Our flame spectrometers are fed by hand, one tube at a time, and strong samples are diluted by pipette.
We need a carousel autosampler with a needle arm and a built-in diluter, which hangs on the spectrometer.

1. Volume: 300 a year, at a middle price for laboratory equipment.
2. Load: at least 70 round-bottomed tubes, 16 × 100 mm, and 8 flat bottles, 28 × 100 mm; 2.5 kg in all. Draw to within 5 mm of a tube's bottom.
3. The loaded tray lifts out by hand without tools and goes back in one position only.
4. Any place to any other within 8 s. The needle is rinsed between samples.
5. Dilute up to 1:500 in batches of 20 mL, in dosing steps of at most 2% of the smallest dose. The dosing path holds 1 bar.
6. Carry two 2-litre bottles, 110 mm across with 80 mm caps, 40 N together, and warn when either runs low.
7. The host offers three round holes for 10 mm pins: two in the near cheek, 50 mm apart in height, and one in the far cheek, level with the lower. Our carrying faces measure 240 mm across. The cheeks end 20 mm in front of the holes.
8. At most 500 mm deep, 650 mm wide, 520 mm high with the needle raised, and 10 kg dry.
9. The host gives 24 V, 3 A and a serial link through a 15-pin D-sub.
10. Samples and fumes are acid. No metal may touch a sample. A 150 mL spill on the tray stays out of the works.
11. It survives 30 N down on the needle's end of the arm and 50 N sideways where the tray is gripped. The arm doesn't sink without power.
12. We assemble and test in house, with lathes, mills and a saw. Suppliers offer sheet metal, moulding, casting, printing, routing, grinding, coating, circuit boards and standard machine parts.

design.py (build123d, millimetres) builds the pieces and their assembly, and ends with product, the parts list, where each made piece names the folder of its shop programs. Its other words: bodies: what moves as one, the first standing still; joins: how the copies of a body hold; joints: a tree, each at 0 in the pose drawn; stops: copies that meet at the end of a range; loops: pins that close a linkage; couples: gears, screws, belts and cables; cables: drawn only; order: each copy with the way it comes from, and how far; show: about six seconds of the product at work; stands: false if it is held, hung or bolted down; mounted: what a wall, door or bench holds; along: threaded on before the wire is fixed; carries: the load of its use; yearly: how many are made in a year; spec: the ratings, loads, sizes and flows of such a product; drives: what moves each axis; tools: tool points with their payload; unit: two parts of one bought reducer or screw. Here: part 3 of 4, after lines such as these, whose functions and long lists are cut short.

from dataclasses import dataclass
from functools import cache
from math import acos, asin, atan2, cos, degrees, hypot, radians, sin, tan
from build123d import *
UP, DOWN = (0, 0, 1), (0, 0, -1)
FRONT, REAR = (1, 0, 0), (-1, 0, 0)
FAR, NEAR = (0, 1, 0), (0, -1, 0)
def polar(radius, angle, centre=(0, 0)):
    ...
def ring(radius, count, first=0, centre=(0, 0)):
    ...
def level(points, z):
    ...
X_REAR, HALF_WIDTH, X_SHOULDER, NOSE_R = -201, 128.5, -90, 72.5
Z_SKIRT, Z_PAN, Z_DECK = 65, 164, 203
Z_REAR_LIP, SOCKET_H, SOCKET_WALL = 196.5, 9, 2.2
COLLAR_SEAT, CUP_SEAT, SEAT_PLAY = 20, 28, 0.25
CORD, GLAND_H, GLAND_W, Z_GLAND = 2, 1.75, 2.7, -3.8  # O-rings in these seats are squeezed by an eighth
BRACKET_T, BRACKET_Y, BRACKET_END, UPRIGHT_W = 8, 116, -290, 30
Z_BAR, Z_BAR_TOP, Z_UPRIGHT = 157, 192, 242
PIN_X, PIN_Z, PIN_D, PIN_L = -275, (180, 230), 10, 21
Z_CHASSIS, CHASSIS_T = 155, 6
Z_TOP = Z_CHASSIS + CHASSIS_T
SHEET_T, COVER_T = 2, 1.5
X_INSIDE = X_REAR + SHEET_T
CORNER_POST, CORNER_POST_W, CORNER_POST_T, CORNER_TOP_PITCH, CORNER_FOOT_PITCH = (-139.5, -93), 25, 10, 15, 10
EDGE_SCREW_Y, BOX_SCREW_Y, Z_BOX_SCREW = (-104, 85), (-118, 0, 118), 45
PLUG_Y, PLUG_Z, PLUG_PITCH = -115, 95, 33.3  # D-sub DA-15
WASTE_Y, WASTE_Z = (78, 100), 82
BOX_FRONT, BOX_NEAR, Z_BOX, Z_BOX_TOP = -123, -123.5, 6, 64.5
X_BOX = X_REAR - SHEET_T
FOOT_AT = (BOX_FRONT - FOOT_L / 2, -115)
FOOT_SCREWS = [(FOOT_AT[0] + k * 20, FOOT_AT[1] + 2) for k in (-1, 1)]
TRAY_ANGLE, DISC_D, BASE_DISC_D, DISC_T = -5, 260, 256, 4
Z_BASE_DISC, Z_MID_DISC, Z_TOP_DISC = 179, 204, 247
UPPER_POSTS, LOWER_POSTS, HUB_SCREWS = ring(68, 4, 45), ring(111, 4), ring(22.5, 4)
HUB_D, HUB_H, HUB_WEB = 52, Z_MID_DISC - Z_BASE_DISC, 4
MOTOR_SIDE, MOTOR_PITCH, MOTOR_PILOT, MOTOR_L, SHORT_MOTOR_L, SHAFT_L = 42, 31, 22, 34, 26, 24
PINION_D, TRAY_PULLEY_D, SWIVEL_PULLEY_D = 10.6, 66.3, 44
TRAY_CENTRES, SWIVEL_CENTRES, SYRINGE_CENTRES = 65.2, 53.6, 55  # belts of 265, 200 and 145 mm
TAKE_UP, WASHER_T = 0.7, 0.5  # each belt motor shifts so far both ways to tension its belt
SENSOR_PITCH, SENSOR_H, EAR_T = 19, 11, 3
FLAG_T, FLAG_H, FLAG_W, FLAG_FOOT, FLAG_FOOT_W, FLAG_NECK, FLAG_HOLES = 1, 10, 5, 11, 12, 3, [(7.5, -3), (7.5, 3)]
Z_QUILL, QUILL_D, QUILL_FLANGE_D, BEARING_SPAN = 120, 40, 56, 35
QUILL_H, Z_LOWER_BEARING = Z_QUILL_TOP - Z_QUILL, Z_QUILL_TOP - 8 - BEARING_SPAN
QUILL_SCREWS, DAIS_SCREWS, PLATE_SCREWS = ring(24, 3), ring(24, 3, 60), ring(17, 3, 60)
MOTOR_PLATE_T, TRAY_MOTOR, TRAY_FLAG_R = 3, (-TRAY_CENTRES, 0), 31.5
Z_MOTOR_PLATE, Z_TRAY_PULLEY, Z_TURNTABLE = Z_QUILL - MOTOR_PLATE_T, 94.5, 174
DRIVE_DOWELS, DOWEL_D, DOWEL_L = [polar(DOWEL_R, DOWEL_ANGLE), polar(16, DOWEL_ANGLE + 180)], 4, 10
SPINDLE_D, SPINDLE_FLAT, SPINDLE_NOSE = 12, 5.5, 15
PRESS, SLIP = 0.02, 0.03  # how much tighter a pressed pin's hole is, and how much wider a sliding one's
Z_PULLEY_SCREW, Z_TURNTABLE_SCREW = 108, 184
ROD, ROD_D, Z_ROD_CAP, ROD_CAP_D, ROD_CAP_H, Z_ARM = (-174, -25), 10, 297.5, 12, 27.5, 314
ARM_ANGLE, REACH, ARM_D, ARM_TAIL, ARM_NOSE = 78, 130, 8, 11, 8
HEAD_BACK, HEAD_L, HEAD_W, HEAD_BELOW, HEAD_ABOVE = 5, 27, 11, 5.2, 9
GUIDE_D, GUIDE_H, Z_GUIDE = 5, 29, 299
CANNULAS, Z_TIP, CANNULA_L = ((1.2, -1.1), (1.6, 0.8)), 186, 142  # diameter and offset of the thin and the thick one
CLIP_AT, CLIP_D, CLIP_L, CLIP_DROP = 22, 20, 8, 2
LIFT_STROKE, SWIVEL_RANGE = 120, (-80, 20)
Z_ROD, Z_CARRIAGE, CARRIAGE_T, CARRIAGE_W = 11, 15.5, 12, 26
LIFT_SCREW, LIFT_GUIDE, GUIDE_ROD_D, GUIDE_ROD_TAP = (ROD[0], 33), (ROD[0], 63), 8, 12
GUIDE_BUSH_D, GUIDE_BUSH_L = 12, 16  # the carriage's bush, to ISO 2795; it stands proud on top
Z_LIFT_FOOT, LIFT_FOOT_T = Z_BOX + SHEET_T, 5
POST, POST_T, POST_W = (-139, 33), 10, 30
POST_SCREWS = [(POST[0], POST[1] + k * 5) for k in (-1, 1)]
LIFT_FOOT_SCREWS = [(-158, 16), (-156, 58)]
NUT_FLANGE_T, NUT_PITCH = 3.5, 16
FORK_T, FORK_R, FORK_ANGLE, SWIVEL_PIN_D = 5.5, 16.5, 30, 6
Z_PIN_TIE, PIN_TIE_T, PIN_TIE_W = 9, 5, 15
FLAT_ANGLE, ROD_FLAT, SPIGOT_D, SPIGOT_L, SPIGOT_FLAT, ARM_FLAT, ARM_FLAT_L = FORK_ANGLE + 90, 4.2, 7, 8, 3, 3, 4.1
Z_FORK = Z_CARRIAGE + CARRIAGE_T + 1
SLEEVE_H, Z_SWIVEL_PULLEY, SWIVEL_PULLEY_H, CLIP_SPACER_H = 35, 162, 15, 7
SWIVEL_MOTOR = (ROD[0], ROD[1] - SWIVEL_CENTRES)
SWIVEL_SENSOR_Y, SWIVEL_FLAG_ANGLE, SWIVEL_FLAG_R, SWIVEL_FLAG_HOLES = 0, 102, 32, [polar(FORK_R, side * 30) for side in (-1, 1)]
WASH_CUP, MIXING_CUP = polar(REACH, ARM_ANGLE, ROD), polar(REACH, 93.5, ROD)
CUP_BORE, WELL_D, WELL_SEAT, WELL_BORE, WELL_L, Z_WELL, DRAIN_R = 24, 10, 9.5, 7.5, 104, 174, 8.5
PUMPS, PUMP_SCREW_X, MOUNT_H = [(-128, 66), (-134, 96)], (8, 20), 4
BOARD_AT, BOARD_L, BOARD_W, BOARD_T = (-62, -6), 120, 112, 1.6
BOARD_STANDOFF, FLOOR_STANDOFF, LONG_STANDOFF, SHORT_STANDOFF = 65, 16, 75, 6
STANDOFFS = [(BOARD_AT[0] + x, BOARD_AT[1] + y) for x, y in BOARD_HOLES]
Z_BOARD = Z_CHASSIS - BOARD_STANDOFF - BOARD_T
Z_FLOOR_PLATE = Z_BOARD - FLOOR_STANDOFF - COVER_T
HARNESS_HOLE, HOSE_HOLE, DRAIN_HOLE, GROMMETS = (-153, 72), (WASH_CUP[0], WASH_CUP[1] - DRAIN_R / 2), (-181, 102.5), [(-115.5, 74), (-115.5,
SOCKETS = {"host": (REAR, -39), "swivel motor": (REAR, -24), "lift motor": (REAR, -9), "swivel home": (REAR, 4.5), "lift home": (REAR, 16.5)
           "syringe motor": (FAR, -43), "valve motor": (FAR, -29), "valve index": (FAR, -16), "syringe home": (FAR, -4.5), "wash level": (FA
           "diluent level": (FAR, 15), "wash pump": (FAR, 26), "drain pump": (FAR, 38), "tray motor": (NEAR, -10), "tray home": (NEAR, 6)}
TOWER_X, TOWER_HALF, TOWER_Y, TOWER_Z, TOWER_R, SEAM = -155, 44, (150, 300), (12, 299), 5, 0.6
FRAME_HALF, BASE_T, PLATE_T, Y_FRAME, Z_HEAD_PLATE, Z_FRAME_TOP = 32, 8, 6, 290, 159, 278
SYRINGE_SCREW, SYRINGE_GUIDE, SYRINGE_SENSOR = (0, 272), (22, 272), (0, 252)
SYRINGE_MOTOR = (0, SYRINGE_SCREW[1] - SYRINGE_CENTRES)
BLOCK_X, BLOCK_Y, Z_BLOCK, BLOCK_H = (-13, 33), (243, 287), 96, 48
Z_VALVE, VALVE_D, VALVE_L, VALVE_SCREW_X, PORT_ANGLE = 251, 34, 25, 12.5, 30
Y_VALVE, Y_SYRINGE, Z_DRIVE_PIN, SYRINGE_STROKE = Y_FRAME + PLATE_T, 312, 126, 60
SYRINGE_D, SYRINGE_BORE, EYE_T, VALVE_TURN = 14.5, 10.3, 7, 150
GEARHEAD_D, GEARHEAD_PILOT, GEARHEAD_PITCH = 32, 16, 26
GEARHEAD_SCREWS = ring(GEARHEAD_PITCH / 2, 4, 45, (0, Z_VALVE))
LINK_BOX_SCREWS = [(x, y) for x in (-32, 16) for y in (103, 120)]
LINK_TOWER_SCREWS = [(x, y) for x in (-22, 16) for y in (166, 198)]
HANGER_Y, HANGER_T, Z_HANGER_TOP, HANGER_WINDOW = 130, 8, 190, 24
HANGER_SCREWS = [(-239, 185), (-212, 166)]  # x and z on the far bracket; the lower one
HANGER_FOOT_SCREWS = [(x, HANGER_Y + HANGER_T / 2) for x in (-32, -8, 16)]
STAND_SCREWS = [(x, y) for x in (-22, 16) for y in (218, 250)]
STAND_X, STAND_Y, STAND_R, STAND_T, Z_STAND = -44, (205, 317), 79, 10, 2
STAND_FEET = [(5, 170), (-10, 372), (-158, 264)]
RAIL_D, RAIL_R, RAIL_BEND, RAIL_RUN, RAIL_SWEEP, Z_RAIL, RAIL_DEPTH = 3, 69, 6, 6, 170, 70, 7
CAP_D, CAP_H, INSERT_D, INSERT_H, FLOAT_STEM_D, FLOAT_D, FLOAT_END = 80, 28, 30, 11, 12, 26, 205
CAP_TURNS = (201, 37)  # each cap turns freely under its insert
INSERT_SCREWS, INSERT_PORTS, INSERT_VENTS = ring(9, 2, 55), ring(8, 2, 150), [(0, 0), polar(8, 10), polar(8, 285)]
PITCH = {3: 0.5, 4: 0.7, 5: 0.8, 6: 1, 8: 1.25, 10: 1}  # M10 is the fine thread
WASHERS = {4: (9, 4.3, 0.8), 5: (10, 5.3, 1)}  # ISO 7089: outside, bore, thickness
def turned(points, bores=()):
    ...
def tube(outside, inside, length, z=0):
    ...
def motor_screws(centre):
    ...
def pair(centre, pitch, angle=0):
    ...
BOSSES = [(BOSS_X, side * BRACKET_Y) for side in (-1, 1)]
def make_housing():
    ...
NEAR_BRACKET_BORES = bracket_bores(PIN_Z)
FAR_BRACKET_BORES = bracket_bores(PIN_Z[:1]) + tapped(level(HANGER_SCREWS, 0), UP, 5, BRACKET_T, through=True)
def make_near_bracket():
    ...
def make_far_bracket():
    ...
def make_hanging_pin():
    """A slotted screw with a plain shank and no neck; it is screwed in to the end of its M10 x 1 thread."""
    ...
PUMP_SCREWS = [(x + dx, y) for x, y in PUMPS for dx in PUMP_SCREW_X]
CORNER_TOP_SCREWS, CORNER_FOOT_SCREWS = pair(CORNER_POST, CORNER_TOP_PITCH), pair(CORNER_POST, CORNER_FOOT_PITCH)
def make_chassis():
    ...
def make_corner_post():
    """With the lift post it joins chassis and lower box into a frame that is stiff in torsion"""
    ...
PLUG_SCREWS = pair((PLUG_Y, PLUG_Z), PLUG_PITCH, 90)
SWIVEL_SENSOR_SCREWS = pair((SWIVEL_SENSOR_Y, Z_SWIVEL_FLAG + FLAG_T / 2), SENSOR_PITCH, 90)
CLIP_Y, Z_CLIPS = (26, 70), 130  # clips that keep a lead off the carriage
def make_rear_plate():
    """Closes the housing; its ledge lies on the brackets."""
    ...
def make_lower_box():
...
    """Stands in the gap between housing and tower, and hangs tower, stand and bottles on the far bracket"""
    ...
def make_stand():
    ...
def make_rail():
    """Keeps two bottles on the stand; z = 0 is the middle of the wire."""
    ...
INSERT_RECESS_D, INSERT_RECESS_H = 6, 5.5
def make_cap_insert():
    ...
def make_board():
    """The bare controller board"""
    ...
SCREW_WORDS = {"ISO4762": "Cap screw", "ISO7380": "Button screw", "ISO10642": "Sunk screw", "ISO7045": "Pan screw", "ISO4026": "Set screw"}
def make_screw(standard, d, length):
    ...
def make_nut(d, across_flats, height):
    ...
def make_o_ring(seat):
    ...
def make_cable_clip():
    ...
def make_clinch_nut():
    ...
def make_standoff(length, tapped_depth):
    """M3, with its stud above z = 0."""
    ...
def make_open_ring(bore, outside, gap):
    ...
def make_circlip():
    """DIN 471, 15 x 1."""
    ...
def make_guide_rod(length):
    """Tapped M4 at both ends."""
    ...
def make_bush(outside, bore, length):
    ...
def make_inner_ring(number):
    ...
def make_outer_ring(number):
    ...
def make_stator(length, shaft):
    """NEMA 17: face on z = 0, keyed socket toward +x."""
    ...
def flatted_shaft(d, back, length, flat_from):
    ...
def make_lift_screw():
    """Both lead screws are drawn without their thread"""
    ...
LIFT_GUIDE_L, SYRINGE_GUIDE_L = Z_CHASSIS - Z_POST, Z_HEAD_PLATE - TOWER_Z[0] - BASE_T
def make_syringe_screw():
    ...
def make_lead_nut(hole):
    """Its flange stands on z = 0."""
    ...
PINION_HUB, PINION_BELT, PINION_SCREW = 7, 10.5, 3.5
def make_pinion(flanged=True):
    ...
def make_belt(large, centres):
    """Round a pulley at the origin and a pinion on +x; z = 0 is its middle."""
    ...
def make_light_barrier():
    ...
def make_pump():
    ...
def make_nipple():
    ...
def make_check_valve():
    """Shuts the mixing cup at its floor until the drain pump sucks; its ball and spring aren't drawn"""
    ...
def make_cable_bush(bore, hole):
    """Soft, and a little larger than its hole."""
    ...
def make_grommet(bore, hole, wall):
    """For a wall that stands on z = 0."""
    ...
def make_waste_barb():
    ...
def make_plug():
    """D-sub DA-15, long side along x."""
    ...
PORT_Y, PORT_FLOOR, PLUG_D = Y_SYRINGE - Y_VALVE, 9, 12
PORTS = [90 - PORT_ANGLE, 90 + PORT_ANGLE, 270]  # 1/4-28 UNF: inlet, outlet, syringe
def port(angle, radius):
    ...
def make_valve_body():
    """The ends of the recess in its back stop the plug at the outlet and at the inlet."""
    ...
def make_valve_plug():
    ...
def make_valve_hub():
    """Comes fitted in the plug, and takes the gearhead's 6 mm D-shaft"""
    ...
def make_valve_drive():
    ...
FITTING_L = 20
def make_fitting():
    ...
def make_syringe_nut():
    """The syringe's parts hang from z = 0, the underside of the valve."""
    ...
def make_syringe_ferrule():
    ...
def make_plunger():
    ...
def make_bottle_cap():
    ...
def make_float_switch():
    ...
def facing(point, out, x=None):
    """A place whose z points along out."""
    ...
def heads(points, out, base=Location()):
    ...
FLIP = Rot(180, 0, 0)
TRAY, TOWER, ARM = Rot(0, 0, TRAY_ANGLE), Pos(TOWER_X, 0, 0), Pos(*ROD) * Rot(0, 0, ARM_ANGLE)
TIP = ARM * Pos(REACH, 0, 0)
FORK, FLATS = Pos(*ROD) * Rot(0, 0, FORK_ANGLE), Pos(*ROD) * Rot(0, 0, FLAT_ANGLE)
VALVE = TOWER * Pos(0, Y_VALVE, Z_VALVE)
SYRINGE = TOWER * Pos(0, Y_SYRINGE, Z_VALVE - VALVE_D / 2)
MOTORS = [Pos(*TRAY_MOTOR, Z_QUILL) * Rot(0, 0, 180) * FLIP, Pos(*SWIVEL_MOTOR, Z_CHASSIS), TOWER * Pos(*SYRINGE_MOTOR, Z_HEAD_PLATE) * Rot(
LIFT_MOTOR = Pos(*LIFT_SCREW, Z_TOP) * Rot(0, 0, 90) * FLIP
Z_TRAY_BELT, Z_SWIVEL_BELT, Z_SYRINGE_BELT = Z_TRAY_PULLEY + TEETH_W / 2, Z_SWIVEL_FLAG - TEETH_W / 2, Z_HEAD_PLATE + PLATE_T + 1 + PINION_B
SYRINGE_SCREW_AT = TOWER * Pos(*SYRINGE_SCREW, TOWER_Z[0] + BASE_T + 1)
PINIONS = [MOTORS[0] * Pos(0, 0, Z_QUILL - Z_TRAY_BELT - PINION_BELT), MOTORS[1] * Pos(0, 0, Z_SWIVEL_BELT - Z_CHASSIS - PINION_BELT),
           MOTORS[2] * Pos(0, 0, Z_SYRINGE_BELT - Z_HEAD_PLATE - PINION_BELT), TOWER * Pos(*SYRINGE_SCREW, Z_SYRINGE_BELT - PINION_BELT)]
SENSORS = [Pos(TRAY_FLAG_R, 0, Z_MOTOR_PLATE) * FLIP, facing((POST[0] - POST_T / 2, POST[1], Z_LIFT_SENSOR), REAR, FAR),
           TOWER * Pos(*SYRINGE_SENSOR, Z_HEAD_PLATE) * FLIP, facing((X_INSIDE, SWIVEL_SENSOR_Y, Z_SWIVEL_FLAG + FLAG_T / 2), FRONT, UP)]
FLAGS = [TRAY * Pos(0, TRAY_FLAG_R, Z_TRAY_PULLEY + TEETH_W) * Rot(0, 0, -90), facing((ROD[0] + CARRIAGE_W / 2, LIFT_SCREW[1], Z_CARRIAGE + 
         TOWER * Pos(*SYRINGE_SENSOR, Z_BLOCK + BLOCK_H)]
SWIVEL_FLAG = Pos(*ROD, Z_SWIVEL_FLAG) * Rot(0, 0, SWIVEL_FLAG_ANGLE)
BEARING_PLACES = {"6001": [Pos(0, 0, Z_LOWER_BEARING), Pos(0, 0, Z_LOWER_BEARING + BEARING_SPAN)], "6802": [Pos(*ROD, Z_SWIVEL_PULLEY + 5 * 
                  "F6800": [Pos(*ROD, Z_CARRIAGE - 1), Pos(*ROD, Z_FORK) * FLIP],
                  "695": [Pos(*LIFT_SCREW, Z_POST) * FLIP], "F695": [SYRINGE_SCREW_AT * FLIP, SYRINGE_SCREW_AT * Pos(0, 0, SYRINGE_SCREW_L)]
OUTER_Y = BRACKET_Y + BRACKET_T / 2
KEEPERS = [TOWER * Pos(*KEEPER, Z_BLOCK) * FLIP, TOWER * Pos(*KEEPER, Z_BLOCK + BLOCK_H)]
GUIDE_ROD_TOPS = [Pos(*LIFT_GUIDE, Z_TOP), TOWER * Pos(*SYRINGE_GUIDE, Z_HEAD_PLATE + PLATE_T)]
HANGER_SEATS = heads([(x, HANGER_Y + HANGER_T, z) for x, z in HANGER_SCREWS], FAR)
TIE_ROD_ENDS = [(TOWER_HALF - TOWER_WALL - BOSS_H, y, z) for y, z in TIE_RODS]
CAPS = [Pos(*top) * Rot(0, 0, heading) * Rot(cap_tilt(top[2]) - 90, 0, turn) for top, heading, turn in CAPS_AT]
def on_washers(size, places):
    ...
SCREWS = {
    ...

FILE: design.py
    "swivel sensor": ("ISO7380", 3, 8, heads([(X_REAR, y, z) for y, z in SWIVEL_SENSOR_SCREWS], REAR)),
    "box": ("ISO4762", 4, 8, heads([(X_BOX, y, Z_BOX_SCREW) for y in BOX_SCREW_Y], REAR)),

    "box floor": ("ISO7380", 4, 6, heads(level(LIFT_FOOT_SCREWS, Z_BOX), DOWN)),
    "foot": ("ISO10642", 4, 10, heads(level(FOOT_SCREWS, 0), DOWN)),
    "floor plate": ("ISO7380", 3, 6, heads(level(STANDOFFS, Z_FLOOR_PLATE), DOWN)),
    "bearing housing": ("ISO4762", 4, 12, heads(level(QUILL_SCREWS, Z_CHASSIS), DOWN)),
    "motor plate": ("ISO7380", 3, 8, heads(level(PLATE_SCREWS, Z_MOTOR_PLATE), DOWN)),
    "tray motor": ("ISO7380", 3, 6, heads(level(motor_screws(TRAY_MOTOR), Z_MOTOR_PLATE), DOWN)),
    "swivel motor": ("ISO7380", 3, 10, heads(level(motor_screws(SWIVEL_MOTOR), Z_TOP + WASHER_T), UP)),
    "lift motor": ("ISO7380", 3, 10, heads(level(motor_screws(LIFT_SCREW), Z_CHASSIS), DOWN)),
    "syringe motor": ("ISO7380", 3, 10, heads(level(motor_screws(SYRINGE_MOTOR), Z_HEAD_PLATE + PLATE_T + WASHER_T), UP, TOWER)),
    **{f"{axis} sensor": ("ISO7380", 3, 6, heads(level(pair((0, 0), SENSOR_PITCH), EAR_T), UP, place)) for axis, place in zip(("tray", "lift", "syringe"), SENSORS)},
    **{f"{axis} flag": ("ISO7380", 3, 6, heads(level(FLAG_HOLES, FLAG_T), UP, place)) for axis, place in zip(("tray", "lift", "syringe"), FLAGS)},
    "swivel flag": ("ISO7380", 3, 6, heads(level(SWIVEL_FLAG_HOLES, FLAG_T), UP, SWIVEL_FLAG)),
    **{f"{axis} pinion": ("ISO4026", 3, 4, heads([(6, 0, PINION_SCREW)], FRONT, place)) for axis, place in zip(("tray", "swivel", "syringe", "screw"), PINIONS)},
    "tray pulley": ("ISO4026", 4, 6, heads([(SPINDLE_FLAT + 6, 0, Z_PULLEY_SCREW)], FRONT, TRAY)),
    "turntable": ("ISO4026", 4, 5, heads([(SPINDLE_FLAT + 5, 0, Z_TURNTABLE_SCREW - 0.5)], FRONT, TRAY)),
    "top disc": ("ISO4762", 3, 10, heads(level(UPPER_POSTS, Z_TOP_DISC + DISC_T), UP, TRAY)),
    "upper spacers": ("ISO4762", 3, 10, heads(level(UPPER_POSTS, Z_MID_DISC), DOWN, TRAY)),
    "lower spacers": ("ISO4762", 3, 10, heads(level(LOWER_POSTS, Z_MID_DISC + DISC_T), UP, TRAY)),
    "base disc": ("ISO4762", 3, 10, heads(level(LOWER_POSTS, Z_BASE_DISC), DOWN, TRAY)),
    "hub": ("ISO4762", 3, 10, heads(level(HUB_SCREWS, Z_MID_DISC + DISC_T), UP, TRAY)),
    "handle": ("ISO4762", 6, 20, heads([(0, 0, Z_MID_DISC - HUB_WEB)], DOWN)),
    "post top": ("ISO7380", 4, 12, heads(level(POST_SCREWS, Z_TOP), UP)),
    "post foot": ("ISO10642", 4, 12, heads(level(POST_SCREWS, Z_LIFT_FOOT), DOWN)),
    "lift nut": ("ISO7380", 3, 16, heads(level(pair(LIFT_SCREW, NUT_PITCH, 90), Z_CARRIAGE), DOWN)),
    "lift guide top": ("ISO4762", 4, 16, on_washers(4, GUIDE_ROD_TOPS[:1])),
    "lift guide foot": ("ISO10642", 4, 12, heads(level([LIFT_GUIDE], Z_LIFT_FOOT), DOWN)),
    "fork": ("ISO4026", 3, 5, heads([(ROD_FLAT + 5, 0, Z_FORK_SCREW)], FRONT, FLATS)),
    "pin tie": ("ISO4026", 3, 4, heads([(x, -SWIVEL_PIN_D / 2 - 4, Z_PIN_TIE + PIN_TIE_T / 2) for x, _ in SWIVEL_PINS], NEAR, FORK)),
    "rod cap": ("ISO4026", 3, 3, heads([(SPIGOT_FLAT + 3, 0, Z_CAP_SCREW)], FRONT, FLATS)),
    "arm": ("ISO4026", 4, 6, heads([(*ROD, Z_ARM + ARM_FLAT + 6)], UP)),
    "pumps": ("ISO7380", 3, 16, heads(level(PUMP_SCREWS, Z_TOP), UP)),
    "syringe guide top": ("ISO4762", 4, 16, on_washers(4, GUIDE_ROD_TOPS[1:])),
    "syringe guide foot": ("ISO10642", 4, 16, heads(level([SYRINGE_GUIDE], TOWER_Z[0]), DOWN, TOWER)),
    "lower keeper": ("ISO7380", 4, 6, on_washers(4, KEEPERS[:1])),
    "upper keeper": ("ISO7380", 4, 6, on_washers(4, KEEPERS[1:])),
    "syringe nut": ("ISO7380", 3, 10, heads(level(SYRINGE_NUT_SCREWS, Z_BLOCK + BLOCK_H + NUT_FLANGE_T), UP, TOWER)),
    "front plate": ("ISO10642", 3, 12, heads([(x, Y_VALVE, z) for x, z in FRAME_SCREWS], FAR, TOWER)),
    "valve drive": ("ISO10642", 3, 10, heads([(x, Y_VALVE, z) for x, z in GEARHEAD_SCREWS], FAR, TOWER)),
    "valve": ("ISO7045", 3, 30, heads([(x, Y_VALVE + VALVE_L, z) for x, z in VALVE_SCREWS], FAR, TOWER)),
    "plunger": ("ISO7045", 4, 16, heads([(0, Y_SYRINGE + EYE_T / 2, Z_DRIVE_PIN)], FAR, TOWER)),
    "covers": ("ISO10642", 3, 10, heads([(-TOWER_HALF, y, z) for y, z in COVER_SCREWS], REAR, TOWER)),
    "link to tower": ("ISO7380", 4, 10, heads(level(LINK_TOWER_SCREWS, Z_LIFT_FOOT), DOWN, TOWER)),
    "link to box": ("ISO7380", 4, 6, heads(level(LINK_BOX_SCREWS, Z_BOX), DOWN, TOWER)),
    "hanger foot": ("ISO10642", 5, 16, heads(level(HANGER_FOOT_SCREWS, Z_LIFT_FOOT), DOWN, TOWER)),
    "hanger": ("ISO4762", 5, 30, on_washers(5, HANGER_SEATS)),
    "stand": ("ISO10642", 4, 16, heads(level(STAND_SCREWS, Z_STAND), DOWN, TOWER)),
    "corner top": ("ISO4762", 5, 16, heads(level(CORNER_TOP_SCREWS, Z_TOP), UP)),
    "corner foot": ("ISO7380", 4, 10, heads(level(CORNER_FOOT_SCREWS, Z_BOX), DOWN)),
    **{f"cap {k + 1}": ("ISO4762", 3, 12, heads(level(INSERT_SCREWS, INSERT_H - INSERT_RECESS_H), UP, place)) for k, place in enumerate(CAPS)},
}


def screw_name(standard, d, length):
    return f"{SCREW_WORDS[standard]} M{d}x{length}"


def screws(*size):
    """All screws of one size, in their places."""
    return [place * make_screw(*size) for row in SCREWS.values() if row[:3] == size for place in row[3]]


def screws_of(*uses):
    """The names of the screws that hold these things."""
    counts, names = {}, []
    for use, (*size, places) in SCREWS.items():
        name = screw_name(*size)
        first = counts.get(name, 0)
        counts[name] = first + len(places)
        if use in uses:
            names += [f"{name}-{first + k + 1}" for k in range(len(places))]
    return names


def copies(name, count, first=1):
    return [f"{name}-{first + k}" for k in range(count)]


def bearing(number, k):
    return [f"Bearing {number} outer ring-{k}", f"Bearing {number} inner ring-{k}"]


def each(places, piece):
    return [place * piece for place in places]


def at(points, z, base=Location()):
    return [base * Pos(x, y, z) for x, y in points]


if __name__ == "__main__":
    assembly = Compound(children=[
        make_housing(),  # Housing-1
        Pos(0, 0, Z_CHASSIS) * make_chassis(),  # Chassis-1
        Pos(0, BRACKET_T - OUTER_Y, 0) * Rot(90, 0, 0) * make_near_bracket(),  # Near bracket-1
        Pos(0, OUTER_Y, 0) * Rot(90, 0, 0) * make_far_bracket(),  # Far bracket-1
        *each(heads([(PIN_X, -OUTER_Y, z) for z in PIN_Z], NEAR) + heads([(PIN_X, OUTER_Y, PIN_Z[0])], FAR), make_hanging_pin()),  # Hanging pin
        Pos(*CORNER_POST, Z_LIFT_FOOT) * make_corner_post(),  # Corner post-1
        make_rear_plate(),  # Rear plate-1
        make_lower_box(),  # Lower box-1
        make_end_cover(),  # End cover-1
        Pos(*FOOT_AT) * make_foot(),  # Foot-1
        Pos(0, 0, Z_FLOOR_PLATE) * make_floor_plate(),  # Floor plate-1
        *each(heads([(X_INSIDE, y, Z_BOX_SCREW) for y in BOX_SCREW_Y], FRONT) + at(FOOT_SCREWS, Z_LIFT_FOOT), make_clinch_nut()),  # Clinch nut
        facing((X_REAR, PLUG_Y, PLUG_Z), REAR, UP) * make_plug(),  # Host plug-1
        *each(heads([(X_REAR, y, WASTE_Z) for y in WASTE_Y], REAR), make_waste_barb()),  # Waste barb
        *each(heads([(X_INSIDE, y, WASTE_Z) for y in WASTE_Y], FRONT), make_nut(8, 13, 4)),  # Barb nut
        *each(heads([(X_INSIDE, y, z) for y, z in PLUG_SCREWS] + [(X_INSIDE + EAR_T, y, z) for y, z in SWIVEL_SENSOR_SCREWS], FRONT), make_nut(3, 5.5, 2.4)),  # Nut M3
        *each([facing((X_INSIDE, y, Z_CLIPS), FRONT, FAR) for y in CLIP_Y], make_cable_clip()),  # Cable clip
        *each(at(motor_screws(SWIVEL_MOTOR), Z_TOP) + at(motor_screws(SYRINGE_MOTOR), Z_HEAD_PLATE + PLATE_T, TOWER), tube(7, 3.2, WASHER_T)),  # Washer M3
        *each(GUIDE_ROD_TOPS + KEEPERS, tube(*WASHERS[4])),  # Washer M4
        *each(HANGER_SEATS, tube(*WASHERS[5])),  # Washer M5
        *each(at([WASH_CUP, MIXING_CUP], Z_DECK + Z_GLAND), make_o_ring(CUP_SEAT)),  # Cup seal
        Pos(*ROD, Z_DECK + Z_GLAND) * make_o_ring(COLLAR_SEAT),  # Collar seal-1
        Pos(*BOARD_AT, Z_BOARD + BOARD_T) * FLIP * make_board(),  # Board-1
        *each(at(STANDOFFS, Z_CHASSIS), make_standoff(BOARD_STANDOFF, 9)),  # Board standoff
        *each(at(STANDOFFS, Z_BOARD), make_standoff(FLOOR_STANDOFF, 9)),  # Floor standoff
        *each(heads(TIE_ROD_ENDS, FRONT, TOWER), make_standoff(LONG_STANDOFF, 9)),  # Long standoff
        *each(heads([(X_REAR - 1, y, z) for y, z in PLUG_SCREWS], FRONT), make_standoff(SHORT_STANDOFF, 5.2)),  # Short standoff
        Pos(*DRAIN_HOLE, Z_TOP) * make_cable_bush(6.4, 9),  # Cable bush-1
        *each(at([HOSE_HOLE, HARNESS_HOLE], Z_TOP), make_cable_bush(15, 18)),  # Hose bush
        *each(at(GROMMETS, Z_FLOOR_PLATE), make_grommet(4.8, 8, COVER_T)),  # Lead grommet
        *each(at(PUMPS, Z_CHASSIS - MOUNT_H), make_pump()),  # Pump
        *each(at(PUMP_SCREWS, Z_CHASSIS - MOUNT_H), tube(9, 3.2, MOUNT_H)),  # Pump mount
        Pos(*WASH_CUP, Z_DECK) * make_wash_cup(),  # Wash cup-1
        Pos(*WASH_CUP, Z_WELL) * make_wash_well(),  # Wash well-1
        Pos(*MIXING_CUP, Z_DECK) * make_mixing_cup(),  # Mixing cup-1
        Pos(WASH_CUP[0], WASH_CUP[1] - DRAIN_R, Z_DECK - SOCKET_H) * make_nipple(),  # Drain nipple-1
        Pos(*MIXING_CUP, Z_DECK - SOCKET_H) * make_check_valve(),  # Check valve-1
        TRAY * Pos(0, 0, Z_BASE_DISC) * make_base_disc(),  # Base disc-1
        TRAY * Pos(0, 0, Z_MID_DISC) * make_middle_disc(),  # Middle disc-1
        TRAY * Pos(0, 0, Z_TOP_DISC) * make_top_disc(),  # Top disc-1
        *each(at(LOWER_POSTS, Z_BASE_DISC + DISC_T, TRAY), make_lower_spacer()),  # Lower spacer
        *each(at(UPPER_POSTS, Z_MID_DISC + DISC_T, TRAY), make_upper_spacer()),  # Upper spacer
        TRAY * Pos(0, 0, Z_BASE_DISC) * make_tray_hub(),  # Tray hub-1
        Pos(0, 0, Z_MID_DISC + DISC_T) * make_handle(),  # Handle-1
        TRAY * Pos(0, 0, Z_TURNTABLE) * make_turntable(),  # Turntable-1
        *each(at(DRIVE_DOWELS, Z_TURNTABLE, TRAY), turned(rod_profile(DOWEL_D, DOWEL_L, 0.4))),  # Drive dowel
        TRAY * Pos(0, 0, Z_TRAY_PULLEY) * make_spindle(),  # Spindle-1
        TRAY * Pos(0, 0, Z_TRAY_PULLEY) * make_tray_pulley(),  # Tray pulley-1
        Pos(0, 0, Z_QUILL) * make_bearing_housing(),  # Bearing housing-1
        Pos(0, 0, Z_LOWER_BEARING + 8) * make_bearing_spacer(),  # Bearing spacer-1
        Pos(0, 0, Z_LOWER_BEARING + 8) * make_inner_spacer(),  # Inner spacer-1
        Pos(0, 0, Z_MOTOR_PLATE) * make_motor_plate(),  # Motor plate-1
        Pos(0, 0, Z_TRAY_BELT) * Rot(0, 0, 180) * make_belt(TRAY_PULLEY_D, TRAY_CENTRES),  # Tray belt-1
        *each(MOTORS[::2], make_stator(MOTOR_L, 5)),  # Stepper stator
        *each(MOTORS[::2], flatted_shaft(5, 11.9, SHAFT_L, 5)),  # Stepper rotor
        MOTORS[1] * make_stator(SHORT_MOTOR_L, 5),  # Swivel stator-1
        MOTORS[1] * flatted_shaft(5, 11.9, SHAFT_L, 5),  # Swivel rotor-1
        *each(PINIONS[:3], make_pinion()),  # Pinion
        PINIONS[3] * make_pinion(flanged=False),  # Screw pulley-1
        *each(SENSORS, make_light_barrier()),  # Light barrier
        *each(FLAGS, make_flag()),  # Flag
        SWIVEL_FLAG * make_swivel_flag(),  # Swivel flag-1
        Pos(*ROD, Z_CHASSIS) * make_guide_sleeve(),  # Guide sleeve-1
        *each([Pos(*ROD, z) for z in (Z_CHASSIS, Z_CHASSIS + SLEEVE_H - 10)], make_bush(12.08, 10.02, 10)),  # Rod bush
        Pos(*ROD, Z_CHASSIS + Z_CIRCLIP) * make_circlip(),  # Circlip-1
        Pos(*ROD, Z_CHASSIS + Z_CIRCLIP - CLIP_SPACER_H) * tube(17.5, 15.1, CLIP_SPACER_H),  # Clip spacer-1
        Pos(*ROD, Z_SWIVEL_PULLEY) * make_swivel_pulley(),  # Swivel pulley-1
        *each(at(SWIVEL_PINS, Z_PIN_TIE, FORK), turned(rod_profile(SWIVEL_PIN_D, SWIVEL_PIN_L, 0.5))),  # Swivel pin
        FORK * Pos(0, 0, Z_PIN_TIE) * make_pin_tie(),  # Pin tie-1
        Pos(*ROD, Z_SWIVEL_BELT) * Rot(0, 0, -90) * make_belt(SWIVEL_PULLEY_D, SWIVEL_CENTRES),  # Swivel belt-1
        LIFT_MOTOR * make_stator(MOTOR_L, 8),  # Lift stator-1
        LIFT_MOTOR * make_lift_screw(),  # Lift screw-1
        Pos(*LIFT_SCREW, Z_CARRIAGE + CARRIAGE_T) * Rot(0, 0, 90) * make_lead_nut(3),  # Lift nut-1
        Pos(*ROD, Z_CARRIAGE) * make_carriage(),  # Carriage-1
        Pos(*LIFT_GUIDE, Z_CARRIAGE) * make_bush(GUIDE_BUSH_D + 0.04, GUIDE_ROD_D + SLIP, GUIDE_BUSH_L),  # Carriage bush-1
        Pos(*LIFT_GUIDE, Z_POST) * make_guide_rod(LIFT_GUIDE_L),  # Guide rod-1
        Pos(*LIFT_GUIDE, Z_POST) * tube(13, 7.7, Z_CARRIAGE - Z_POST),  # Lower buffer-1
        Pos(*LIFT_GUIDE, Z_CHASSIS) * FLIP * tube(13, 7.7, Z_CHASSIS - Z_CARRIAGE - GUIDE_BUSH_L - LIFT_STROKE),  # Upper buffer-1
        Pos(*POST, Z_POST) * make_lift_post(),  # Lift post-1
        Pos(0, 0, Z_LIFT_FOOT) * make_lift_foot(),  # Lift foot-1
        FORK * Pos(0, 0, Z_FORK + FORK_T + FORK_BOSS_H) * FLIP * make_fork(),  # Fork-1
        FLATS * Pos(0, 0, Z_ROD) * make_rod(),  # Rod-1
        Pos(*ROD, Z_ROD + Z_GROOVE) * tube(13, 10.05, 0.5),  # Shim-1
        Pos(*ROD, Z_CARRIAGE + 4) * tube(13, 10.05, CARRIAGE_T - 8),  # Spacer ring-1
        FLATS * Pos(0, 0, Z_ROD + Z_GROOVE - 1) * make_open_ring(8, 16, 6.5),  # Rod clip-1
        Pos(*ROD, Z_DECK) * make_collar(),  # Collar-1
        Pos(*ROD, Z_DECK) * tube(WIPER_D + 0.5, ROD_D - 0.3, WIPER_H),  # Wiper-1
        ARM * Pos(0, 0, Z_ROD_CAP) * make_rod_cap(),  # Rod cap-1
        ARM * facing((0, 0, Z_ARM), FRONT, UP) * make_arm(),  # Arm-1
        TIP * Pos(0, HEAD_W / 2, Z_ARM) * Rot(90, 0, 0) * make_arm_head(),  # Arm head-1
        ARM * facing((CLIP_AT, 0, Z_ARM - CLIP_DROP), FRONT, FAR) * make_tube_clip(),  # Tube clip-1
        TIP * Pos(0, 0, Z_GUIDE) * make_cannula_guide(),  # Cannula guide-1
        TIP * facing((GUIDE_D / 2 + 5, 0, Z_ARM), FRONT) * make_screw("ISO4026", 3, 5),  # Guide screw-1
        TIP * Pos(0, CANNULAS[0][1], Z_TIP) * tube(CANNULAS[0][0], 0.6, CANNULA_L),  # Sample cannula-1
        TIP * Pos(0, CANNULAS[1][1], Z_TIP) * tube(CANNULAS[1][0], 1, CANNULA_L),  # Dosing cannula-1
        TOWER * make_tray_side_cover(),  # Tray side cover-1
        TOWER * make_host_side_cover(),  # Host side cover-1
        *each(heads(TIE_ROD_ENDS, REAR, TOWER), tube(4, 3, 6, -6)),  # Cover insert
        *each(heads(level(BOSSES, Z_BAR_TOP), DOWN), tube(5, 4, 6, -6)),  # Deck insert
        TOWER * Pos(0, 0, TOWER_Z[0]) * make_tower_base(),  # Tower base-1
        TOWER * Pos(0, 0, Z_HEAD_PLATE) * make_head_plate(),  # Head plate-1
        TOWER * Pos(0, Y_VALVE, 0) * Rot(90, 0, 0) * make_front_plate(),  # Front plate-1
        TOWER * Pos(0, 0, Z_LIFT_FOOT) * make_link_plate(),  # Link plate-1
        Pos(0, HANGER_Y + HANGER_T, 0) * Rot(90, 0, 0) * make_tower_hanger(),  # Tower hanger-1
        *each(heads([(x, OUTER_Y, z) for x, z in HANGER_SCREWS], FAR), tube(12, 5.3, HANGER_Y - OUTER_Y)),  # Hanger spacer
        TOWER * Pos(*SYRINGE_GUIDE, TOWER_Z[0] + BASE_T) * make_guide_rod(SYRINGE_GUIDE_L),  # Syringe guide rod-1
        TOWER * Pos(0, 0, Z_BLOCK) * make_syringe_block(),  # Syringe block-1
        *each([TOWER * Pos(*SYRINGE_GUIDE, Z_BLOCK + 24 * k) for k in (0, 1)], make_bush(15, 8.03, 24)),  # Linear bearing
        SYRINGE_SCREW_AT * make_syringe_screw(),  # Syringe screw-1
        TOWER * Pos(*SYRINGE_SCREW, Z_BLOCK + BLOCK_H) * make_lead_nut(3.4),  # Syringe screw nut-1
        TOWER * Pos(*SYRINGE_SCREW, Z_SYRINGE_BELT) * Rot(0, 0, -90) * make_belt(PINION_D, SYRINGE_CENTRES),  # Syringe belt-1
        TOWER * facing((0, BLOCK_Y[1], Z_DRIVE_PIN), FAR) * make_drive_pin(),  # Drive pin-1
        TOWER * facing((0, BLOCK_Y[1], Z_DRIVE_PIN), FAR) * make_bush(PIN_BUSH_D, PIN_BUSH_BORE + 0.02, PIN_BUSH_L),  # Pin bush-1
        TOWER * facing((0, Y_FRAME, Z_VALVE), FAR, FRONT) * make_valve_drive(),  # Valve drive-1
        TOWER * facing((0, Y_FRAME, Z_VALVE), FAR, FRONT) * flatted_shaft(6, 9.9, 16, 4),  # Valve drive shaft-1
        VALVE * make_valve_body(),  # Valve body-1
        VALVE * make_valve_plug(),  # Valve plug-1
        VALVE * make_valve_hub(),  # Valve hub-1
        *each([VALVE * port(angle, PORT_FLOOR).location for angle in PORTS[:2]], make_fitting()),  # Fitting
        SYRINGE * make_syringe_nut(),  # Syringe nut-1
        SYRINGE * tube(SYRINGE_D, SYRINGE_BORE, 91, -97),  # Syringe barrel-1
        SYRINGE * make_syringe_ferrule(),  # Syringe ferrule-1
        SYRINGE * turned(rod_profile(SYRINGE_BORE - 0.02, 13.5, z=-20)),  # Plunger seal-1
        SYRINGE * make_plunger(),  # Plunger-1
        Pos(0, 0, Z_STAND) * make_stand(),  # Stand-1

        Pos(0, 0, Z_RAIL) * make_rail(),  # Rail-1
        *each(at(STAND_FEET, Z_STAND), turned([(0, -2), (5, -2), (6, 0), (0, 0)])),  # Rubber foot
        *each([place * Rot(0, 0, turn) for place, turn in zip(CAPS, CAP_TURNS)], make_bottle_cap()),  # Bottle cap
        *each(CAPS, make_cap_insert()),  # Cap insert
        *each(CAPS, make_float_switch()),  # Float switch
        *each(BEARING_PLACES["6001"], make_outer_ring("6001")),  # Bearing 6001 outer ring
        *each(BEARING_PLACES["6001"], make_inner_ring("6001")),  # Bearing 6001 inner ring
        *each(BEARING_PLACES["6802"], make_outer_ring("6802")),  # Bearing 6802 outer ring
        *each(BEARING_PLACES["6802"], make_inner_ring("6802")),  # Bearing 6802 inner ring
        *each(BEARING_PLACES["695"], make_outer_ring("695")),  # Bearing 695 outer ring
        *each(BEARING_PLACES["695"], make_inner_ring("695")),  # Bearing 695 inner ring
        *each(BEARING_PLACES["F6800"], make_outer_ring("F6800")),  # Bearing F6800 outer ring
        *each(BEARING_PLACES["F6800"], make_inner_ring("F6800")),  # Bearing F6800 inner ring
        *each(BEARING_PLACES["F695"], make_outer_ring("F695")),  # Bearing F695 outer ring
        *each(BEARING_PLACES["F695"], make_inner_ring("F695")),  # Bearing F695 inner ring
        *screws("ISO10642", 3, 10),  # Sunk screw M3x10
        *screws("ISO10642", 3, 12),  # Sunk screw M3x12
        *screws("ISO10642", 4, 10),  # Sunk screw M4x10
        *screws("ISO10642", 4, 12),  # Sunk screw M4x12
        *screws("ISO10642", 4, 16),  # Sunk screw M4x16
        *screws("ISO10642", 5, 16),  # Sunk screw M5x16
        *screws("ISO4026", 3, 3),  # Set screw M3x3
        *screws("ISO4026", 3, 4),  # Set screw M3x4
        *screws("ISO4026", 3, 5),  # Set screw M3x5
        *screws("ISO4026", 4, 5),  # Set screw M4x5
        *screws("ISO4026", 4, 6),  # Set screw M4x6
        *screws("ISO4762", 3, 10),  # Cap screw M3x10
        *screws("ISO4762", 3, 12),  # Cap screw M3x12
        *screws("ISO4762", 4, 8),  # Cap screw M4x8
        *screws("ISO4762", 4, 12),  # Cap screw M4x12
        *screws("ISO4762", 4, 16),  # Cap screw M4x16
        *screws("ISO4762", 4, 45),  # Cap screw M4x45
        *screws("ISO4762", 5, 16),  # Cap screw M5x16
        *screws("ISO4762", 5, 30),  # Cap screw M5x30
        *screws("ISO4762", 6, 20),  # Cap screw M6x20
        *screws("ISO7045", 3, 30),  # Pan screw M3x30
        *screws("ISO7045", 4, 16),  # Pan screw M4x16
        *screws("ISO7380", 3, 6),  # Button screw M3x6
        *screws("ISO7380", 3, 8),  # Button screw M3x8
        *screws("ISO7380", 3, 10),  # Button screw M3x10
        *screws("ISO7380", 3, 16),  # Button screw M3x16
        *screws("ISO7380", 4, 6),  # Button screw M4x6
        *screws("ISO7380", 4, 10),  # Button screw M4x10
        *screws("ISO7380", 4, 12),  # Button screw M4x12
    ])


# ================================================================ the product
def spot(place, *point):
    return list((place * Pos(*point)).position)


def socket(name, out=-3):
    """Where the plug sits in a socket, or a point so far before its mouth."""
    edge, along = SOCKETS[name]
    x, y = (-BOARD_L / 2 - out, along) if edge == REAR else (along, edge[1] * (BOARD_W / 2 + out))
    return [BOARD_AT[0] + x, BOARD_AT[1] + y, Z_BOARD - 3]


def valve_mouth(k):
    return spot(VALVE, *port(PORTS[k], PORT_FLOOR + FITTING_L - 1).origin)


def made(name, material, finish, **more):
    return {name: {"folder": name.lower().replace(" ", "_"), "material": material, "finish": finish, **more}}


def bought(name, what, finish=None, material=None, grams=None, **more):
    given = {"finish": finish, "material": material, "grams": grams}
    return {name: {"bought": what, **{k: v for k, v in given.items() if v}, **more}}


def thread(male, d, start, end, pitch=None):
    return {"male": male, "d": d, "pitch": pitch or PITCH[d], "from": list(start), "to": list(end)}


def threads_in(bores):
    return [thread(False, b.thread, b.at, Vector(b.at) + Vector(b.along) * b.thread_depth) for b in bores if b.thread]


def rod_threads(length):
    return [thread(False, 4, (0, 0, 0), (0, 0, GUIDE_ROD_TAP)), thread(False, 4, (0, 0, length), (0, 0, length - GUIDE_ROD_TAP))]


def standoff_threads(length, depth):
    return [thread(True, 3, (0, 0, 0), (0, 0, 5.5)), thread(False, 3, (0, 0, -length), (0, 0, depth - length))]


UNF = 0.907  # 1/4-28 UNF
MOTOR_THREADS = [thread(False, 3, (x, y, 0), (x, y, -5)) for x, y in motor_screws((0, 0))]
ALUMINIUM, SHEET, STAINLESS, ACETAL = "aluminium 6061-T6", "aluminium 5052-H32", "stainless steel 303", "acetal (POM)"
LIGHT_GREY, TRAY_GREY, WHITE, BEIGE, BLACK = "#c6c7c9 paint", "#a8aaa5 plastic", "#f0f0f2 plastic", "#aba394 plastic", "#18181a plastic"
STEPPER, SHORT_STEPPER = "stepper motor NEMA 17 x 34, 1.8 deg, 1 A, 0.26 N m", "stepper motor NEMA 17 x 26, 1.8 deg, 0.7 A, 0.16 N m"
LIFT_UNIT, SYRINGE_UNIT = "stepper motor NEMA 17 x 34, 1 A, with lead screw Tr8x4 and brass nut", "lead screw Tr8x1.5 with machined ends and polymer nut"
VALVE_UNIT = "three-port plug valve, PTFE, 1/4-28 UNF, with end stops 150 deg apart and a stainless drive hub for a 6 mm D-shaft"
VALVE_DRIVE = "geared stepper motor NEMA 14, 0.5 A, 0.12 N m, 32 mm planetary gearhead 5:1, with optical index"
SYRINGE_5ML = "glass syringe 5 mL, 60 mm stroke, 1/4-28 UNF"
PIECES = [
    made("Housing", "ABS", LIGHT_GREY), *[made(name, "ABS", LIGHT_GREY, inside=BLACK) for name in ("Tray side cover", "Host side cover")],
    made("Chassis", ALUMINIUM, "aluminium"), made("Near bracket", ALUMINIUM, LIGHT_GREY, threads=threads_in(NEAR_BRACKET_BORES)),
    made("Far bracket", ALUMINIUM, LIGHT_GREY, threads=threads_in(FAR_BRACKET_BORES)), made("Tower hanger", ALUMINIUM, LIGHT_GREY),
    made("Hanging pin", STAINLESS, "stainless steel", threads=[thread(True, PIN_D, (0, 0, 0), (0, 0, -BRACKET_T))]),
    made("Rear plate", SHEET, LIGHT_GREY), made("Lower box", SHEET, LIGHT_GREY), made("End cover", SHEET, LIGHT_GREY), made("Floor plate", SHEET, LIGHT_GREY),
    made("Foot", "PVC", "#8c8e8c plastic"), made("Board", "FR4", "green"),
    made("Wash cup", "PP", WHITE), made("Wash well", "PP", WHITE), made("Mixing cup", "PP", WHITE),
    *[made(name, "PVC", TRAY_GREY) for name in ("Base disc", "Middle disc", "Top disc", "Lower spacer", "Upper spacer", "Handle", "Cap insert")],
    made("Tray hub", ACETAL, "#d8d6cc plastic"), made("Fork", "brass C360", "brass"), made("Collar", ACETAL, WHITE),
    *[made(name, ALUMINIUM, "aluminium") for name in ("Tray pulley", "Swivel pulley", "Bearing housing", "Bearing spacer", "Motor plate", "Carriage", "Lift post",
                                                      "Corner post", "Lift foot", "Inner spacer", "Pin tie")],
    *[made(name, ALUMINIUM, "#141416 anodised aluminium") for name in ("Turntable", "Tower base", "Head plate", "Front plate", "Syringe block")],
    made("Link plate", "mild steel S235", "zinc steel"),
    *[made(name, STAINLESS, "stainless steel") for name in ("Spindle", "Guide sleeve", "Drive pin")],
    *[made(name, "stainless steel 304", "stainless steel") for name in ("Flag", "Swivel flag")], made("Rail", "stainless spring steel 301", "stainless steel"),
    *[made(name, "stainless steel 316", "stainless steel") for name in ("Rod", "Rod cap")],
    *[made(name, "PPS-GF40", BEIGE) for name in ("Arm", "Cannula guide")], made("Arm head", "PVC", BEIGE),
    bought("Guide screw", "ISO4026 M3x5", "#7a5a3c plastic", "PEEK"),
    made("Tube clip", "acrylic", "clear"), made("Stand", "PVC", "#d2d2ce plastic"),
    bought("Stepper stator", STEPPER, "blackened steel", "steel", 220, threads=MOTOR_THREADS), bought("Stepper rotor", STEPPER, "steel", "steel", 5),
    bought("Swivel stator", SHORT_STEPPER, "blackened steel", "steel", 150, threads=MOTOR_THREADS), bought("Swivel rotor", SHORT_STEPPER, "steel", "steel", 5),
    bought("Lift stator", LIFT_UNIT, "blackened steel", "steel", 215, threads=MOTOR_THREADS), bought("Lift screw", LIFT_UNIT, "stainless steel", "stainless steel", 60),
    bought("Lift nut", LIFT_UNIT, "brass", "brass", 12, threads=[thread(False, 3, (x, y, 0), (x, y, NUT_FLANGE_T)) for x, y in pair((0, 0), NUT_PITCH)]),
    bought("Syringe screw", SYRINGE_UNIT, "stainless steel", "stainless steel", 50), bought("Syringe screw nut", SYRINGE_UNIT, BLACK, ACETAL, 3),
    bought("Valve drive", VALVE_DRIVE, "blackened steel", "steel", 260, threads=[thread(False, 3, (x, y, 0), (x, y, -6)) for x, y in ring(GEARHEAD_PITCH / 2, 4, 45)]),
    bought("Valve drive shaft", VALVE_DRIVE, "steel", "steel", 5),
    bought("Valve body", VALVE_UNIT, "#b9bcc8 plastic", "PTFE", 45,
           threads=[thread(False, 6.35, port(a, VALVE_D / 2).origin, port(a, PORT_FLOOR).origin, UNF) for a in PORTS]),
    bought("Valve plug", VALVE_UNIT, WHITE, "PTFE", 4), bought("Valve hub", VALVE_UNIT, "stainless steel", "stainless steel", 2.3),
    bought("Fitting", "tube fitting 1/4-28 UNF, flangeless, for 2 mm tube", WHITE, "PP", 1, threads=[thread(True, 6.35, (0, 0, 0), (0, 0, 12), UNF)]),
    bought("Syringe nut", SYRINGE_5ML, "#4a4a48 plastic", "PTFE", 5, threads=[thread(True, 6.35, (0, 0, 0), (0, 0, 8), UNF)]),
    bought("Syringe barrel", SYRINGE_5ML, "clear", "glass", 17), bought("Syringe ferrule", SYRINGE_5ML, BLACK, "PP", 1),
    bought("Plunger seal", SYRINGE_5ML, WHITE, "PTFE", 2), bought("Plunger", SYRINGE_5ML, "stainless steel", "stainless steel", 36),
    *[bought(name, f"timing pulley T2.5, 14 teeth, bore 5, {kind} flanges", "aluminium", "aluminium", 4,
             threads=[thread(False, 3, (6.5, 0, PINION_SCREW), (2.5, 0, PINION_SCREW))]) for name, kind in (("Pinion", "with"), ("Screw pulley", "without"))],
    *[bought(f"{name} belt", f"timing belt 6 T2.5 x {length}", "black rubber", "rubber", 2, flexible=True) for name,
      length in (("Tray", 265), ("Swivel", 200), ("Syringe", 145))],
    *[bought(f"Bearing {n} {side} ring", f"BEARING {n}") for n in ("6001", "6802", "695") for side in ("outer", "inner")],
    *[bought(f"Bearing {n} {side} ring", f"flanged ball bearing {n}-2RS", "steel", "steel") for n in ("F6800", "F695") for side in ("outer", "inner")],
    bought("Linear bearing", "linear ball bearing LM8UU", "steel", "steel", 14),
    *[bought(name, f"hardened and ground shaft 8 h6 x {length}, both ends tapped M4", "steel", "steel", 53, threads=rod_threads(length))
      for name, length in (("Guide rod", LIFT_GUIDE_L), ("Syringe guide rod", SYRINGE_GUIDE_L))],
    bought("Swivel pin", f"hardened and ground shaft 6 h6 x {SWIVEL_PIN_L}", "steel", "steel", 37),
    bought("Rod bush", "polymer plain bush 10 x 12 x 10", BEIGE, "PA6", 0.5), bought("Carriage bush", "oil-filled sintered bronze bush 8 x 12 x 16", "bronze", "sintered bronze", 6.6),
    bought("Pin bush", "polymer plain bush 10 x 12 x 10", BLACK, ACETAL, 0.5), bought("Wiper", "rod wiper ring 10 x 15 x 3, FKM", "black rubber", "rubber FKM", 0.5),
    bought("Lower buffer", "rubber ring 7.7 x 13 x 2.5", "black rubber", "rubber NBR", 0.3),
    bought("Upper buffer", "rubber ring 7.7 x 13 x 3.5", "black rubber", "rubber NBR", 0.4),
    bought("Pump mount", "rubber spacer 3.2 x 9 x 4", "black rubber", "rubber NBR", 0.3),
    bought("Circlip", "circlip DIN 471 15 x 1", "blackened steel", "spring steel", 0.7, flexible=True), bought("Rod clip", "DIN6799 8"),
    bought("Shim", "shim ring 10 x 13 x 0.5", "steel", "steel", 0.2), bought("Spacer ring", "spacer ring 10 x 13 x 4", "steel", "steel", 1.6),
    bought("Drive dowel", f"ISO2338 {DOWEL_D}x{DOWEL_L}"), bought("Clip spacer", "spacer ring 15.1 x 17.5 x 7", "steel", "steel", 3.4),
    bought("Hanger spacer", "spacer 5.3 x 12 x 10", "aluminium", "aluminium", 2.5),
    bought("Light barrier", "slotted light barrier 5 V 20 mA, 3.2 mm slot, with leads", BLACK, "PC", 2),
    bought("Pump", "diaphragm liquid pump 24 V 4 W, 100 mL/min, 0.3 bar suction, PP and PTFE head", "#303034 plastic", "PP", 65,
           threads=[thread(False, 3, (x, 0, 0), (x, 0, -7)) for x in PUMP_SCREW_X]),
    bought("Drain nipple", "hose nipple M5, self-sealing thread, for 4 mm hose, PP", WHITE, "PP", 0.3, threads=[thread(True, 5, (0, 0, 0), (0, 0, 5))]),
    bought("Check valve", "spring check valve, opens at 0.15 bar, self-sealing M6 inlet, outlet for 4 mm hose, PP and FKM", WHITE, "PP", 1,
           threads=[thread(True, 6, (0, 0, 0), (0, 0, 8))]),
    bought("Cable bush", "rubber cable bush 6.4 x 9 x 6", "black rubber", "rubber NBR", 0.4),
    bought("Hose bush", "rubber cable bush 15 x 18 x 6", "black rubber", "rubber NBR", 0.8),
    bought("Lead grommet", "split strain-relief grommet 4.8 x 8 for a 1.5 mm wall", "black rubber", "rubber NBR", 0.4),
    bought("Waste barb", "bulkhead hose connector M8 for 4 mm hose, PP", WHITE, "PP", 1, threads=[thread(True, 8, (0, 0, 0), (0, 0, -8))]), bought("Barb nut", "ISO4035 M8"),
    bought("Host plug", "D-sub DA-15 panel plug, 5 A", "zinc steel", "steel", 10),
    bought("Sample cannula", "PEEK capillary 1.2 x 0.6 x 142", BEIGE, "PEEK", 0.2), bought("Dosing cannula", "PEEK capillary 1.6 x 1 x 142", BEIGE, "PEEK", 0.3),
    bought("Bottle cap", "canister screw cap 80 mm with centre hole, PP", "#d9dadc plastic", "PP", 24),
    bought("Float switch", "float switch on a 200 mm stem, reed contact 24 V 0.1 A, PVC", "#6c6e6a plastic", "PVC", 30,
           threads=[thread(False, 3, (x, y, -0.2), (x, y, -8)) for x, y in INSERT_SCREWS]),
    bought("Long standoff", "hexagon standoff M3 x 75, male-female", "zinc steel", "steel", 14, threads=standoff_threads(LONG_STANDOFF, 9)),
    bought("Board standoff", "hexagon standoff M3 x 65, male-female", "zinc steel", "steel", 12, threads=standoff_threads(BOARD_STANDOFF, 9)),
    bought("Floor standoff", "hexagon standoff M3 x 16, male-female", "zinc steel", "steel", 3, threads=standoff_threads(FLOOR_STANDOFF, 9)),
    bought("Short standoff", "hexagon standoff M3 x 6, male-female", "zinc steel", "steel", 1.2, threads=standoff_threads(SHORT_STANDOFF, 5.2)),
    bought("Nut M3", "ISO4032 M3"), *[bought(f"Washer M{d}", f"ISO7089 M{d}") for d in (3, 4, 5)],
    bought("Cable clip", "self-adhesive cable clip 12 x 12, for a 2 mm lead", WHITE, "PA6", 0.4),
    *[bought(name, f"ORING {seat - 2 * GLAND_H:g}x{CORD}", material="rubber FKM") for name, seat in (("Cup seal", CUP_SEAT), ("Collar seal", COLLAR_SEAT))],
    bought("Cover insert", "INSERT M3x6"), bought("Deck insert", "INSERT M4x6"), bought("Clinch nut", "CLINCH M4"), bought("Rubber foot", "FOOT 12x2"),
    *[bought(screw_name(*row[:3]), "{} M{}x{}".format(*row[:3]), "#5a5048 steel" if row[:3] == ("ISO4762", 3, 10) else "stainless steel") for row in SCREWS.values()],
]

TRAY_PARTS = ["Base disc-1", "Middle disc-1", "Top disc-1", "Tray hub-1", "Handle-1", *copies("Lower spacer", 4), *copies("Upper spacer", 4),
              *screws_of("top disc", "upper spacers", "lower spacers", "base disc", "hub", "handle")]
BODIES = {
    "frame": ["Chassis-1"],
    "tray": ["Spindle-1", "Inner spacer-1", "Turntable-1", *copies("Drive dowel", 2), "Tray pulley-1", "Flag-1", *copies("Bearing 6001 inner ring", 2),
             *screws_of("tray flag", "tray pulley", "turntable"), *TRAY_PARTS],
    "tray rotor": ["Stepper rotor-1", "Pinion-1", *screws_of("tray pinion")],
    "carriage": ["Carriage-1", "Carriage bush-1", "Lift nut-1", "Flag-2", *copies("Bearing F6800 outer ring", 2), *screws_of("lift nut", "lift flag")],
    "lift screw": ["Lift screw-1", "Bearing 695 inner ring-1"],
    "arm": ["Rod-1", "Fork-1", "Shim-1", "Spacer ring-1", "Rod clip-1", "Rod cap-1", "Arm-1", "Arm head-1", "Tube clip-1", "Cannula guide-1", "Sample cannula-1",
            "Dosing cannula-1", "Guide screw-1", *copies("Bearing F6800 inner ring", 2), *screws_of("fork", "rod cap", "arm")],
    "swivel pulley": ["Swivel pulley-1", *copies("Swivel pin", 2), "Pin tie-1", "Swivel flag-1", *copies("Bearing 6802 outer ring", 2), *screws_of("swivel flag", "pin tie")],
    "swivel rotor": ["Swivel rotor-1", "Pinion-2", *screws_of("swivel pinion")],
    "plunger": ["Syringe block-1", "Syringe screw nut-1", "Drive pin-1", "Pin bush-1", "Flag-3", "Plunger-1", "Plunger seal-1", *copies("Linear bearing", 2),
                *copies("Washer M4", 2, 3), *screws_of("syringe nut", "syringe flag", "plunger", "lower keeper", "upper keeper")],
    "syringe screw": ["Syringe screw-1", "Screw pulley-1", *copies("Bearing F695 inner ring", 2), *screws_of("screw pinion")],
    "syringe rotor": ["Stepper rotor-2", "Pinion-3", *screws_of("syringe pinion")],
    "valve plug": ["Valve plug-1", "Valve hub-1", "Valve drive shaft-1"],
    "diluent cap": ["Bottle cap-2", "Cap insert-2", "Float switch-2", *screws_of("cap 2")],
}


def joined(how, host, *others):
    return [[other, host, how] for other in others]


JOINS = [
    *joined("press", "Rear plate-1", *copies("Clinch nut", 3)), *joined("press", "Lower box-1", *copies("Clinch nut", 2, 4)),
    # These inserts are melted in hot
    *joined("press", "Housing-1", *copies("Deck insert", 2)), *joined("press", "Tray side cover-1", *copies("Cover insert", 4)),
    # Collar and cups hold by the friction of their O-rings and pull out by hand
    *joined("press", "Housing-1", "Collar seal-1", *copies("Cup seal", 2)),
    *joined("press", "Wash cup-1", "Cup seal-1"), *joined("press", "Mixing cup-1", "Cup seal-2"), *joined("press", "Collar-1", "Collar seal-1", "Wiper-1"),
    *joined("weld", "Wash cup-1", "Wash well-1"),
    # Rubber parts and plain bushes
    *joined("press", "Chassis-1", "Cable bush-1", *copies("Hose bush", 2)), *joined("snap", "Floor plate-1", *copies("Lead grommet", 2)),
    *joined("press", "Guide rod-1", "Lower buffer-1", "Upper buffer-1"), *joined("press", "Guide sleeve-1", *copies("Rod bush", 2)),
    *joined("press", "Carriage-1", "Carriage bush-1"),
    # Sleeve and pins go in up to a shoulder, or flush with the far face
    *joined("press", "Chassis-1", "Guide sleeve-1"), *joined("press", "Swivel pulley-1", *copies("Swivel pin", 2)),
    *joined("press", "Turntable-1", *copies("Drive dowel", 2)), *joined("press", "Syringe block-1", "Drive pin-1"),
    # The pressed ring of each ball bearing; the other lies between shoulders, slides on its seat, or is set with retaining compound.
    *joined("press", "Spindle-1", *copies("Bearing 6001 inner ring", 2)), *joined("press", "Swivel pulley-1", *copies("Bearing 6802 outer ring", 2)),
    *joined("press", "Carriage-1", *copies("Bearing F6800 outer ring", 2)),
    *joined("press", "Lift screw-1", "Bearing 695 inner ring-1"), *joined("press", "Syringe screw-1", *copies("Bearing F695 inner ring", 2)),
    # Retaining rings
    *joined("snap", "Guide sleeve-1", "Circlip-1"), *joined("snap", "Rod-1", "Rod clip-1"),
    # The syringe screw's bearings stop on their flanges; retaining compound takes out their end play
    *joined("glue", "Tower base-1", "Bearing F695 outer ring-1"), *joined("glue", "Head plate-1", "Bearing F695 outer ring-2"),
    # Epoxy, and the adhesive backs of feet and clips
    *joined("glue", "Arm-1", "Tube clip-1"), *joined("glue", "Cannula guide-1", "Sample cannula-1", "Dosing cannula-1"),
    *joined("glue", "Stand-1", "Rail-1", *copies("Rubber foot", 3)), *joined("glue", "Rear plate-1", *copies("Cable clip", 2)),
    *joined("rests", "Turntable-1", "Tray hub-1"), *joined("rests", "Stand-1", "Float switch-1"), *joined("rests", "Rail-1", "Float switch-1"),
]


def hinge(name, on, moves, point, axis=UP, **more):
    return {"name": name, "type": "hinge", "on": on, "moves": moves, "at": list(point), "axis": list(axis), **more}


RAISED = {"after": {"lift": LIFT_STROKE}}
JOINTS = [
    hinge("tray", "frame", "tray", (0, 0, Z_TOP)),
    {"name": "lift", "type": "slide", "on": "frame", "moves": "carriage", "at": [*LIFT_GUIDE, Z_CARRIAGE + CARRIAGE_T / 2], "axis": UP, "range": [0, LIFT_STROKE]},
    hinge("swivel", "carriage", "arm", (*ROD, Z_CARRIAGE + CARRIAGE_T / 2), range=SWIVEL_RANGE, **RAISED),
    {"name": "syringe", "type": "slide", "on": "frame", "moves": "plunger", "at": spot(TOWER, *SYRINGE_GUIDE, Z_DRIVE_PIN), "axis": DOWN, "range": [0, SYRINGE_STROKE]},
    hinge("valve", "frame", "valve plug", spot(VALVE, 0, PORT_Y, 0), NEAR, range=[0, VALVE_TURN]),
    hinge("tray rotor", "frame", "tray rotor", (*TRAY_MOTOR, Z_QUILL)),
    hinge("lift screw", "frame", "lift screw", (*LIFT_SCREW, Z_TOP)),
    hinge("swivel pulley", "frame", "swivel pulley", (*ROD, Z_SWIVEL_PULLEY + 5)),
    hinge("swivel rotor", "frame", "swivel rotor", (*SWIVEL_MOTOR, Z_CHASSIS)),
    hinge("syringe screw", "frame", "syringe screw", spot(TOWER, *SYRINGE_SCREW, Z_HEAD_PLATE)),
    hinge("syringe rotor", "frame", "syringe rotor", spot(TOWER, *SYRINGE_MOTOR, Z_HEAD_PLATE)),
    hinge("diluent cap", "frame", "diluent cap", spot(CAPS[1], *INSERT_PORTS[0], INSERT_H), Plane(CAPS[1]).x_dir, slack=True),
]


def put(what, way, travel=40, **more):
    return {"put": [what] if isinstance(what, str) else list(what), "from": list(way), "travel": travel, **more}


def first(what):
    return {"put": [what] if isinstance(what, str) else list(what)}


def drive_in(*uses):
    """The steps that put these sets of screws in, each along its own axis."""
    return [put(screws_of(use), (SCREWS[use][3][0] * Pos(0, 0, 1)).position - SCREWS[use][3][0].position, SCREWS[use][2] + 4) for use in uses]


def group(name, *steps):
    return {"group": name, "steps": list(steps)}


def looped(belt):
    """An endless belt is laid over its pulleys with the motor slackened, and tensioned by shifting that; "wound" stands for this"""
    return {"put": [belt], "in_place": "wound"}


ALONG_ARM, OFF_THE_FLATS, CAP_AXES = [*polar(1, ARM_ANGLE), 0], [*polar(-1, FLAT_ANGLE), 0], [Plane(place).z_dir for place in CAPS]
ORDER = [
    first("Chassis-1"), put(["Cable bush-1", *copies("Hose bush", 2)], UP, 12),
    group("sleeve", first("Guide sleeve-1"), put("Rod bush-1", DOWN, 15), put("Rod bush-2", UP, 15)), put("@sleeve", UP),
    put("Guide rod-1", DOWN, 10), put("Washer M4-1", UP, 5), *drive_in("lift guide top"), put("Upper buffer-1", DOWN, 160),
    # Tray drive: both bearings are pressed onto the spindle by their inner rings, and then slide into their housing
    group("spindle unit", first("Spindle-1"), put(bearing("6001", 2), DOWN, 85), put("Inner spacer-1", DOWN, 75), put("Bearing spacer-1", DOWN, 75),
          put(bearing("6001", 1), DOWN, 50), put("Bearing housing-1", DOWN, 85)),
    put("@spindle unit", UP, 80), *drive_in("bearing housing"),
    group("tray motor", first("Motor plate-1"), put(["Stepper stator-1", "Stepper rotor-1"], UP), *drive_in("tray motor"), put("Pinion-1", DOWN, 20), *drive_in("tray pinion"),
          put("Light barrier-1", DOWN), *drive_in("tray sensor")), put("@tray motor", DOWN, 65), *drive_in("motor plate"),
